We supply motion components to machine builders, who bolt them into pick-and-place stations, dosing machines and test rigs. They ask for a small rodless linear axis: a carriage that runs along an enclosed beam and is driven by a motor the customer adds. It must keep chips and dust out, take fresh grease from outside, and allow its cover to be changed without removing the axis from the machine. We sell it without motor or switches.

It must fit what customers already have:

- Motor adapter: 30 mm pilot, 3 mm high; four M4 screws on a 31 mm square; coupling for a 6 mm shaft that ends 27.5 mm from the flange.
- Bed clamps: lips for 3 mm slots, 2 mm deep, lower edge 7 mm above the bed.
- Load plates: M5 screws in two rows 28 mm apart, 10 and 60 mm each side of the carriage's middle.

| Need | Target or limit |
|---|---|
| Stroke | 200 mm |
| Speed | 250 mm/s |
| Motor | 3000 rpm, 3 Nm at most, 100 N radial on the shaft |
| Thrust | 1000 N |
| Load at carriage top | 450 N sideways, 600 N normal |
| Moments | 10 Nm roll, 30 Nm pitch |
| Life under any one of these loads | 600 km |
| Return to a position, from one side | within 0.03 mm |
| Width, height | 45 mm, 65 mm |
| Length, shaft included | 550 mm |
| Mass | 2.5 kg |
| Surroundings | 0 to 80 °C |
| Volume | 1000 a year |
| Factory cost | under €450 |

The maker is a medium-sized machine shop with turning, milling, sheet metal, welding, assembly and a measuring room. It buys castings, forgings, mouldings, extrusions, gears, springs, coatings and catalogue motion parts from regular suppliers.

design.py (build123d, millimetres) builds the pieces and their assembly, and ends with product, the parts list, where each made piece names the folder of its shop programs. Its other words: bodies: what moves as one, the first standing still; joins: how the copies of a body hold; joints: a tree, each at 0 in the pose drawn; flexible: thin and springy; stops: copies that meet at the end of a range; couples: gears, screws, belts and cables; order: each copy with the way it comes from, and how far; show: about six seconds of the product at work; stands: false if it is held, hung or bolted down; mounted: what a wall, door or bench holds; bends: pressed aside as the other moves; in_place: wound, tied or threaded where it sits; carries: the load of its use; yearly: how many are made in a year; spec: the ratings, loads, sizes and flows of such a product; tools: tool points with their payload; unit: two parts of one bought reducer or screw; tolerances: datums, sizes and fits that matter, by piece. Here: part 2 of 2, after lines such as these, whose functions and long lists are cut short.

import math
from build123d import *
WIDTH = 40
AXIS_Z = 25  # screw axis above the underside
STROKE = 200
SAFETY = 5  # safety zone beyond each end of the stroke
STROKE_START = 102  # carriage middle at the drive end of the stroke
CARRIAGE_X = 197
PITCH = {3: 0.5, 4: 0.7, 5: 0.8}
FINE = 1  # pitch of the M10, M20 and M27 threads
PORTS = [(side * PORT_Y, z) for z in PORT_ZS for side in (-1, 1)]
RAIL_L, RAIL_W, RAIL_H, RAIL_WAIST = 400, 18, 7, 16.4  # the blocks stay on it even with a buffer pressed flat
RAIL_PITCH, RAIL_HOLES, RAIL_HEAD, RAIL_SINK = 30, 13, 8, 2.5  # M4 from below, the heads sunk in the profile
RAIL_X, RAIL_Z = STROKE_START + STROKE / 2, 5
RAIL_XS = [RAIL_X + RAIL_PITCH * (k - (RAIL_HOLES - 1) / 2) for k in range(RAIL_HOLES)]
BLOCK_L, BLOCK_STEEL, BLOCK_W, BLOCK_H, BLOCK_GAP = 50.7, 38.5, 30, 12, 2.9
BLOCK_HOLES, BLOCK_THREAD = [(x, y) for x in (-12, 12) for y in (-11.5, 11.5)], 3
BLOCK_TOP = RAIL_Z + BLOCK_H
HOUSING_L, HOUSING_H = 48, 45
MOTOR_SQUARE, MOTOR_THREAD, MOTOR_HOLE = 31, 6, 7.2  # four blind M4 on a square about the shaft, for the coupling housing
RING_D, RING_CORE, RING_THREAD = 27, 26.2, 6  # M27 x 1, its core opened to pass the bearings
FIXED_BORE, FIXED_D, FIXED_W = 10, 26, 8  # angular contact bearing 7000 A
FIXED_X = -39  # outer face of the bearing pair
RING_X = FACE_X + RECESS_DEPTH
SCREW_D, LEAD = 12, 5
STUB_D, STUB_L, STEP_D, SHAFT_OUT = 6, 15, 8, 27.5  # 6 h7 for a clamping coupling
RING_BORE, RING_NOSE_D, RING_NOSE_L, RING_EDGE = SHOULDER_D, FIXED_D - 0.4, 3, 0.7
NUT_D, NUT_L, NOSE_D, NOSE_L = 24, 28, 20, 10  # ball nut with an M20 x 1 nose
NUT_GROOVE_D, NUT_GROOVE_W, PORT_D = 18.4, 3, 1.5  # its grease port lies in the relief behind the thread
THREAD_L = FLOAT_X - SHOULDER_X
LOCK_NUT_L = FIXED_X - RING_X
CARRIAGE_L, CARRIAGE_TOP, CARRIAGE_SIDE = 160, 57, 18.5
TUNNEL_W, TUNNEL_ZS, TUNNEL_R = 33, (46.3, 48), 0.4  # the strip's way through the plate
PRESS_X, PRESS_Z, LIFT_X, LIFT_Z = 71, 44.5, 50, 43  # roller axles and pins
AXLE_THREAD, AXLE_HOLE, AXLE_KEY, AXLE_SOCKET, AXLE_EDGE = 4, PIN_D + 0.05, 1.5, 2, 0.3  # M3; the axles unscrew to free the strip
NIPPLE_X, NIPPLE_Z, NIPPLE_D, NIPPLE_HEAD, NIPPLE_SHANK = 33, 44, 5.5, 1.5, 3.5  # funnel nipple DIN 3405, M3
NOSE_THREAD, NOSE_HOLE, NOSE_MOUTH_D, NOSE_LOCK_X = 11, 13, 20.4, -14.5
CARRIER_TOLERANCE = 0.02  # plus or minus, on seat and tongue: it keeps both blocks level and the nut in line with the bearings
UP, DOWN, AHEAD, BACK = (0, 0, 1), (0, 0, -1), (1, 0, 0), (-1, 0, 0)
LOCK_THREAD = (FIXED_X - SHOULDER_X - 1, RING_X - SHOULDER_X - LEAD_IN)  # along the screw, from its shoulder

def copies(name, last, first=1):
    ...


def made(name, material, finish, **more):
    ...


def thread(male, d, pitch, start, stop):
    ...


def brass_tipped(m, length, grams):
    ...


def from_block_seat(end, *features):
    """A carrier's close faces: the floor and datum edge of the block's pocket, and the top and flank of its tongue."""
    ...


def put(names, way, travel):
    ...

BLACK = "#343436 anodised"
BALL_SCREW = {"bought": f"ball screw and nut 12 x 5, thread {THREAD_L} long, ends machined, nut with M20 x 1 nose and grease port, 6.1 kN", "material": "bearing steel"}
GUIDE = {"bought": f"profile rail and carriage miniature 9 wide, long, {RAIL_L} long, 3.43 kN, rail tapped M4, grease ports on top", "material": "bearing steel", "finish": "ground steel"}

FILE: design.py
FIXED_BEARING = {"bought": "angular contact ball bearing 7000 A, 30 degrees, sealed, for pairing, 10 x 26 x 8, 5.35 kN", "material": "bearing steel", "finish": "ground steel"}
TRAVEL = [STROKE_START - SAFETY - CARRIAGE_X, STROKE_START + STROKE + SAFETY - CARRIAGE_X]

# The axis is sold bare: motor, brake, encoder, switches and their cables belong to the user's machine.
product = {
    "name": "Rodless ball screw axis, 200 mm stroke",
    "yearly": 1000,
    "pieces": {
        **made("Profile", "aluminium 6063-T6", "anodised aluminium"),
        **made("Drive housing", "aluminium 6061-T6", BLACK, threads=[thread(False, RING_D, FINE, (RING_X, 0, AXIS_Z), (RING_X + RING_THREAD, 0, AXIS_Z))]),
        **made("End plate", "aluminium 6061-T6", BLACK),
        **made("End cover", "aluminium 5052-H32", BLACK),
        **made("Carriage plate", "aluminium 6063-T6", BLACK,
               threads=[thread(False, 3, PITCH[3], (x, WIDTH / 2, PRESS_Z), (x, TUNNEL_W / 2, PRESS_Z)) for x in (-PRESS_X, PRESS_X)]),
        **made("Nut carrier", "aluminium 6063-T6", "aluminium"),
        **made("Guide carrier", "aluminium 6063-T6", "aluminium"),
        **made("Link tube", "TPU", "clear"),
        **made("Glide bar", "acetal (POM)", "white plastic"),
        **made("Press axle", "stainless steel 303", "stainless steel", threads=[thread(True, 3, PITCH[3], (0, 0, 0), (0, 0, AXLE_THREAD))]),  # medium thread lock
        **made("Press roller", "acetal (POM)", "white plastic"),
        **made("Lift roller", "acetal (POM)", "white plastic"),
        **made("End cap", "PA6-GF30", "#2a2a2c plastic"),
        **made("Wiper", "felt", "dark grey felt"),
        # Polyamide 12 in its elastomer grade, 63 Shore D, as the ribs flex by up to 7 %. It goes in straight; the press rollers then bend it, elastically, to its arch
        **made("Cover strip", "TPE", "#3a3a3c plastic", flexible=True, set=True),
        **made("Strip clamp", "stainless steel 304", "stainless steel"),
        **made("Tail clamp", "stainless steel 304", "stainless steel"),
        **made("Tension slider", "aluminium 6061-T6", "aluminium"),
        **made("Tension spring", "spring steel", "spring steel"),
        **made("Thrust collar", "steel C45", "blackened steel"),
        **made("Lock nut", "free-cutting steel 11SMnPb30", "blackened steel"),
        **made("Retaining ring", "free-cutting steel 11SMnPb30", "blackened steel", threads=[thread(True, RING_D, FINE, (0, 0, RING_NOSE_L), (0, 0, LOCK_NUT_L))]),
        **made("Buffer", "rubber NBR", "black rubber"),
        "Ball screw": {**BALL_SCREW, "finish": "steel", "grams": 365,
                       "threads": [thread(True, SCREW_D, LEAD, (0, 0, 0), (0, 0, THREAD_L)), thread(True, FIXED_BORE, FINE, (0, 0, LOCK_THREAD[1]), (0, 0, LOCK_THREAD[0]))]},
        "Ball nut": {**BALL_SCREW, "finish": "grey steel", "grams": 80,
                     "threads": [thread(False, SCREW_D, LEAD, (0, 0, -NOSE_L), (0, 0, NUT_L)), thread(True, NOSE_D, FINE, (0, 0, -NOSE_L), (0, 0, -NUT_GROOVE_W))]},
        "Guide rail": {**GUIDE, "grams": 364, "threads": [thread(False, 4, PITCH[4], (x - RAIL_X, 0, 0), (x - RAIL_X, 0, RAIL_H)) for x in RAIL_XS]},
        "Guide block": {**GUIDE, "grams": 57, "threads": [thread(False, 3, PITCH[3], (x, y, BLOCK_H), (x, y, BLOCK_H - BLOCK_THREAD)) for x, y in BLOCK_HOLES]},
        "Fixed bearing inner": {**FIXED_BEARING, "grams": 6},
        "Fixed bearing outer": {**FIXED_BEARING, "grams": 13},
        "Floating bearing inner": {"bought": "BEARING 688"},
        "Floating bearing outer": {"bought": "BEARING 688"},
        "Circlip": {"bought": "shaft circlip DIN 471 8 x 0.8, groove 7.6 x 0.9", "material": "spring steel", "finish": "blackened spring steel", "grams": 0.235, "flexible": True},
        "Grease nipple": {"bought": "funnel grease nipple DIN 3405 D, M3", "material": "steel", "finish": "zinc steel", "grams": 0.4,
                          "threads": [thread(True, 3, PITCH[3], (0, 0, 0), (0, 0, -NIPPLE_SHANK))]},
        "O-ring": {"bought": "ORING 2.5x1"},
        "Carriage plug": {"bought": "ribbed blanking plug for a 12 mm hole", "material": "TPE", "finish": "black rubber", "grams": 0.4},
        "Tail plug": {"bought": "ribbed blanking plug for a 7 mm hole", "material": "TPE", "finish": "black rubber", "grams": 0.06},
        "Dowel": {"bought": "ISO2338 3x10"},
        "Roller pin": {"bought": "ISO2338 3x40"},
        "Rail screw": {"bought": "ISO7380 M4x8"},
        "Cap screw": {"bought": "ISO4762 M3x8", "finish": "blackened steel"},
        "Housing screw": {"bought": "ISO4762 M4x20", "finish": "blackened steel"},
        "End screw": {"bought": "ISO4762 M4x12", "finish": "blackened steel"},
        "Carriage screw": {"bought": "ISO10642 M5x12"},
        "Block screw": {"bought": "ISO7380 M3x6"},
        "Cover screw": {"bought": "ISO10642 M3x6", "finish": "blackened steel"},
        "Tail screw": {"bought": "ISO7380 M3x6"},
        "Clamp screw": {"bought": "ISO4026 M3x4", "finish": "blackened steel"},
        "Gallery plug": {"bought": "ISO4026 M3x3"},
        "Ring set screw": brass_tipped(4, 10, 0.8),
        "Lock nut set screw": brass_tipped(3, 4, 0.2),
        "Ball nut set screw": brass_tipped(3, 6, 0.3),
    },
    "bodies": {
        "frame": ["Profile-1"],
        "screw": ["Ball screw-1", "Thrust collar-1", *copies("Fixed bearing inner", 2), "Lock nut-1", "Lock nut set screw-1", "Floating bearing inner-1", "Circlip-1"],
        "carriage": ["Carriage plate-1", "Nut carrier-1", "Guide carrier-1", "Ball nut-1", "Ball nut set screw-1", "Link tube-1", "Gallery plug-1", *copies("Guide block", 2),
                     *copies("Block screw", 8), *copies("Carriage screw", 4), *copies("Carriage plug", 4), *copies("O-ring", 4), *copies("Grease nipple", 4), "Glide bar-1",
                     *copies("Press roller", 2), *copies("Lift roller", 2), *copies("Roller pin", 2), *copies("Press axle", 2), *copies("End cap", 2), *copies("Wiper", 2),
                     *copies("Cap screw", 4)],
    },
    "joins": [
        *[[name, "Profile-1", "press"] for name in copies("Dowel", 4)],
        *[[name, "Carriage plate-1", "press"] for name in copies("Roller pin", 2) + copies("Carriage plug", 4)],
        *[[f"Wiper-{k}", f"End cap-{k}", "glue"] for k in (1, 2)],
        ["Buffer-1", "Drive housing-1", "press"],
        ["Buffer-2", "End plate-1", "press"],
        ["Tail plug-1", "End plate-1", "press"],
        ["Link tube-1", "Nut carrier-1", "press"],
        ["Link tube-1", "Guide carrier-1", "press"],
        ["Cover strip-1", "Profile-1", "snap"],
        ["Floating bearing inner-1", "Ball screw-1", "press"],
    ],
    "tolerances": {
        "Nut carrier": from_block_seat(-1, {"at": [NOSE_LOCK_X, NOSE_D / 2, AXIS_Z], "position": 2 * CARRIER_TOLERANCE}),
        "Guide carrier": from_block_seat(1),
    },
    "joints": [
        {"name": "travel", "type": "slide", "on": "frame", "moves": "carriage", "at": [CARRIAGE_X, 0, BLOCK_TOP], "axis": AHEAD, "range": TRAVEL},
        {"name": "input shaft", "type": "hinge", "on": "frame", "moves": "screw", "at": [FIXED_X + FIXED_W, 0, AXIS_Z], "axis": AHEAD},
    ],
    "couples": [{"follows": "input shaft", "drive": "travel", "ratio": -360 / LEAD, "between": ["Ball screw-1", "Ball nut-1"], "unit": True}],
    "stops": [
        {"joint": "travel", "at": TRAVEL[0], "between": ["Nut carrier-1", "Buffer-1"]},
        {"joint": "travel", "at": TRAVEL[1], "between": ["Guide carrier-1", "Buffer-2"]},
    ],
    "bends": [["Cover strip-1", name] for name in [*copies("Press roller", 2), *copies("Lift roller", 2), *copies("Roller pin", 2), *copies("Press axle", 2), *copies("End cap", 2),
                                                   *copies("Wiper", 2), "Glide bar-1", "Carriage plate-1", "Nut carrier-1", "Guide carrier-1", *copies("Carriage screw", 4),
                                                   *copies("Grease nipple", 4)]],
    "tools": [{"on": "Carriage plate-1", "at": [CARRIAGE_X, 0, CARRIAGE_TOP], "payload_kg": 61}],
    "carries": [{"on": ["Carriage plate-1"], "newtons": 600}],
    "stands": False,
    "mounted": ["Profile-1"],
    # Screws, press axles and the gallery plug go in with medium thread locker, the ball nut with 20 Nm. The strip is fed straight through the open tunnel,
    # at the height of the lift rollers, before the press rollers go in; one run from end to end then clips it into the slot.
    "order": [
        {"put": ["Profile-1"]},
        put("Guide rail-1", UP, 40),
        put(copies("Rail screw", RAIL_HOLES), DOWN, 15),
        put(copies("Dowel", 2), BACK, 15),
        put(copies("Dowel", 4, 3), AHEAD, 15),
        {"group": "guide unit", "steps": [
            {"put": ["Guide carrier-1"]},
            put("O-ring-4", DOWN, 10),
            put("Guide block-2", DOWN, 15),
            put(copies("Block screw", 8, 5), UP, 35),
        ]},
        {"group": "screw unit", "steps": [
            {"put": ["Nut carrier-1"]},
            put("Gallery plug-1", AHEAD, 10),
            put("O-ring-2", DOWN, 10),
            put("Guide block-1", DOWN, 15),
            put(copies("Block screw", 4), UP, 35),
            put(["Ball screw-1", "Ball nut-1"], AHEAD, 280),
            put("Ball nut set screw-1", UP, 15),
            put("Link tube-1", AHEAD, 15),
            put("@guide unit", AHEAD, 210),
            put("Thrust collar-1", BACK, 60),
        ]},
        put("@screw unit", AHEAD, 500),
        {"group": "housing", "steps": [
            {"put": ["Drive housing-1"]},
            put("Buffer-1", AHEAD, 15),
        ]},
        put("@housing", BACK, 105),
        *[{"put": [f"Housing screw-{k + 1}"], "path": [[-21, 0, 0], [0, math.copysign(20, y), 0]]} for k, (y, z) in enumerate(PORTS)],
        put(["Fixed bearing inner-2", "Fixed bearing outer-2"], BACK, 60),
        put(["Fixed bearing inner-1", "Fixed bearing outer-1"], BACK, 50),
        put("Lock nut-1", BACK, 45),
        put("Lock nut set screw-1", DOWN, 25),
        put("Retaining ring-1", BACK, 45),
        put("Ring set screw-1", DOWN, 20),
        put(["Floating bearing inner-1", "Floating bearing outer-1"], AHEAD, 15),
        put("Circlip-1", AHEAD, 10),
        {"group": "end", "steps": [
            {"put": ["End plate-1"]},
            put("Buffer-2", BACK, 15),
        ]},
        put("@end", AHEAD, 45),
        put(copies("End screw", 4), AHEAD, 25),
        {"group": "plate", "steps": [
            {"put": ["Carriage plate-1"]},
            put(copies("Lift roller", 2), DOWN, 15),
            put(copies("Roller pin", 2), (0, -1, 0), 45),
            put(copies("Grease nipple", 2), (0, -1, 0), 10),
            put(copies("Grease nipple", 4, 3), (0, 1, 0), 10),
            put(["O-ring-1", "O-ring-3"], DOWN, 10),
        ]},
        put("@plate", UP, 20),
        put(copies("Carriage screw", 4), UP, 30),
        put(copies("Carriage plug", 4), UP, 10),
        put(copies("Tension spring", 2), AHEAD, 15),
        put("Tension slider-1", AHEAD, 15),
        {"put": ["Cover strip-1"], "in_place": "threaded"},
        put("Glide bar-1", BACK, 160),
        put("Press roller-1", BACK, 15),
        put("Press roller-2", AHEAD, 15),
        put(copies("Press axle", 2), (0, -1, 0), 45),
        put("Tail clamp-1", AHEAD, 15),
        put("Tail screw-1", UP, 15),
        put("Tail plug-1", UP, 5),
        {"put": ["Strip clamp-1"], "path": [[10, 0, 0], [0, 0, 10]]},
        put(copies("Clamp screw", 2), UP, 10),
        *[step for k, way in ((1, BACK), (2, AHEAD)) for step in (
            {"group": f"cap {k}", "steps": [{"put": [f"End cap-{k}"]}, put(f"Wiper-{k}", Vector(way).reverse(), 10)]},
            put(f"@cap {k}", UP, 25),
            put(copies("Cap screw", 2 * k, 2 * k - 1), way, 15),
        )],
        put("End cover-1", AHEAD, 10),
        put(copies("Cover screw", 2), AHEAD, 15),
    ],
    "show": [
        {"move": {"travel": TRAVEL[1] - SAFETY}, "seconds": 1.5},
        {"move": {"travel": TRAVEL[0] + SAFETY}, "seconds": 2.5},
        {"move": {"travel": 0}, "seconds": 1.5},
    ],
    "spec": {
        "grams": 2100,
        "size": [None, WIDTH, CARRIAGE_TOP],
        "celsius": [0, 80],
        "mates": [["Drive housing-1", f"holes {MOTOR_SQUARE}"]],
        "work": [{"drive": "input shaft", "by": "motor", "out": "travel", "travel": STROKE, "newtons": 1000, "rated": 3000}],
        "loads": [
            {"on": "Carriage plate-1", "newtons": 1000, "way": AHEAD, "at": [CARRIAGE_X, 0, CARRIAGE_TOP]},
            {"on": "Carriage plate-1", "newtons": 450, "way": [0, 1, 0], "at": [CARRIAGE_X, 0, CARRIAGE_TOP]},
            {"on": "Carriage plate-1", "newtons": 600, "way": UP, "at": [CARRIAGE_X, 0, CARRIAGE_TOP]},
            {"on": "Carriage plate-1", "newtons": 500, "way": UP, "at": [CARRIAGE_X + 60, 0, CARRIAGE_TOP]},  # 30 Nm in pitch
            {"on": "Carriage plate-1", "newtons": 500, "way": DOWN, "at": [CARRIAGE_X, WIDTH / 2, CARRIAGE_TOP]},  # 10 Nm in roll
            {"on": "Ball screw-1", "newtons": 100, "way": DOWN, "at": [-HOUSING_L - SHAFT_OUT + STUB_L / 2, 0, AXIS_Z]},
            {"joint": "input shaft", "newton_metres": 3},
        ],
    },
}
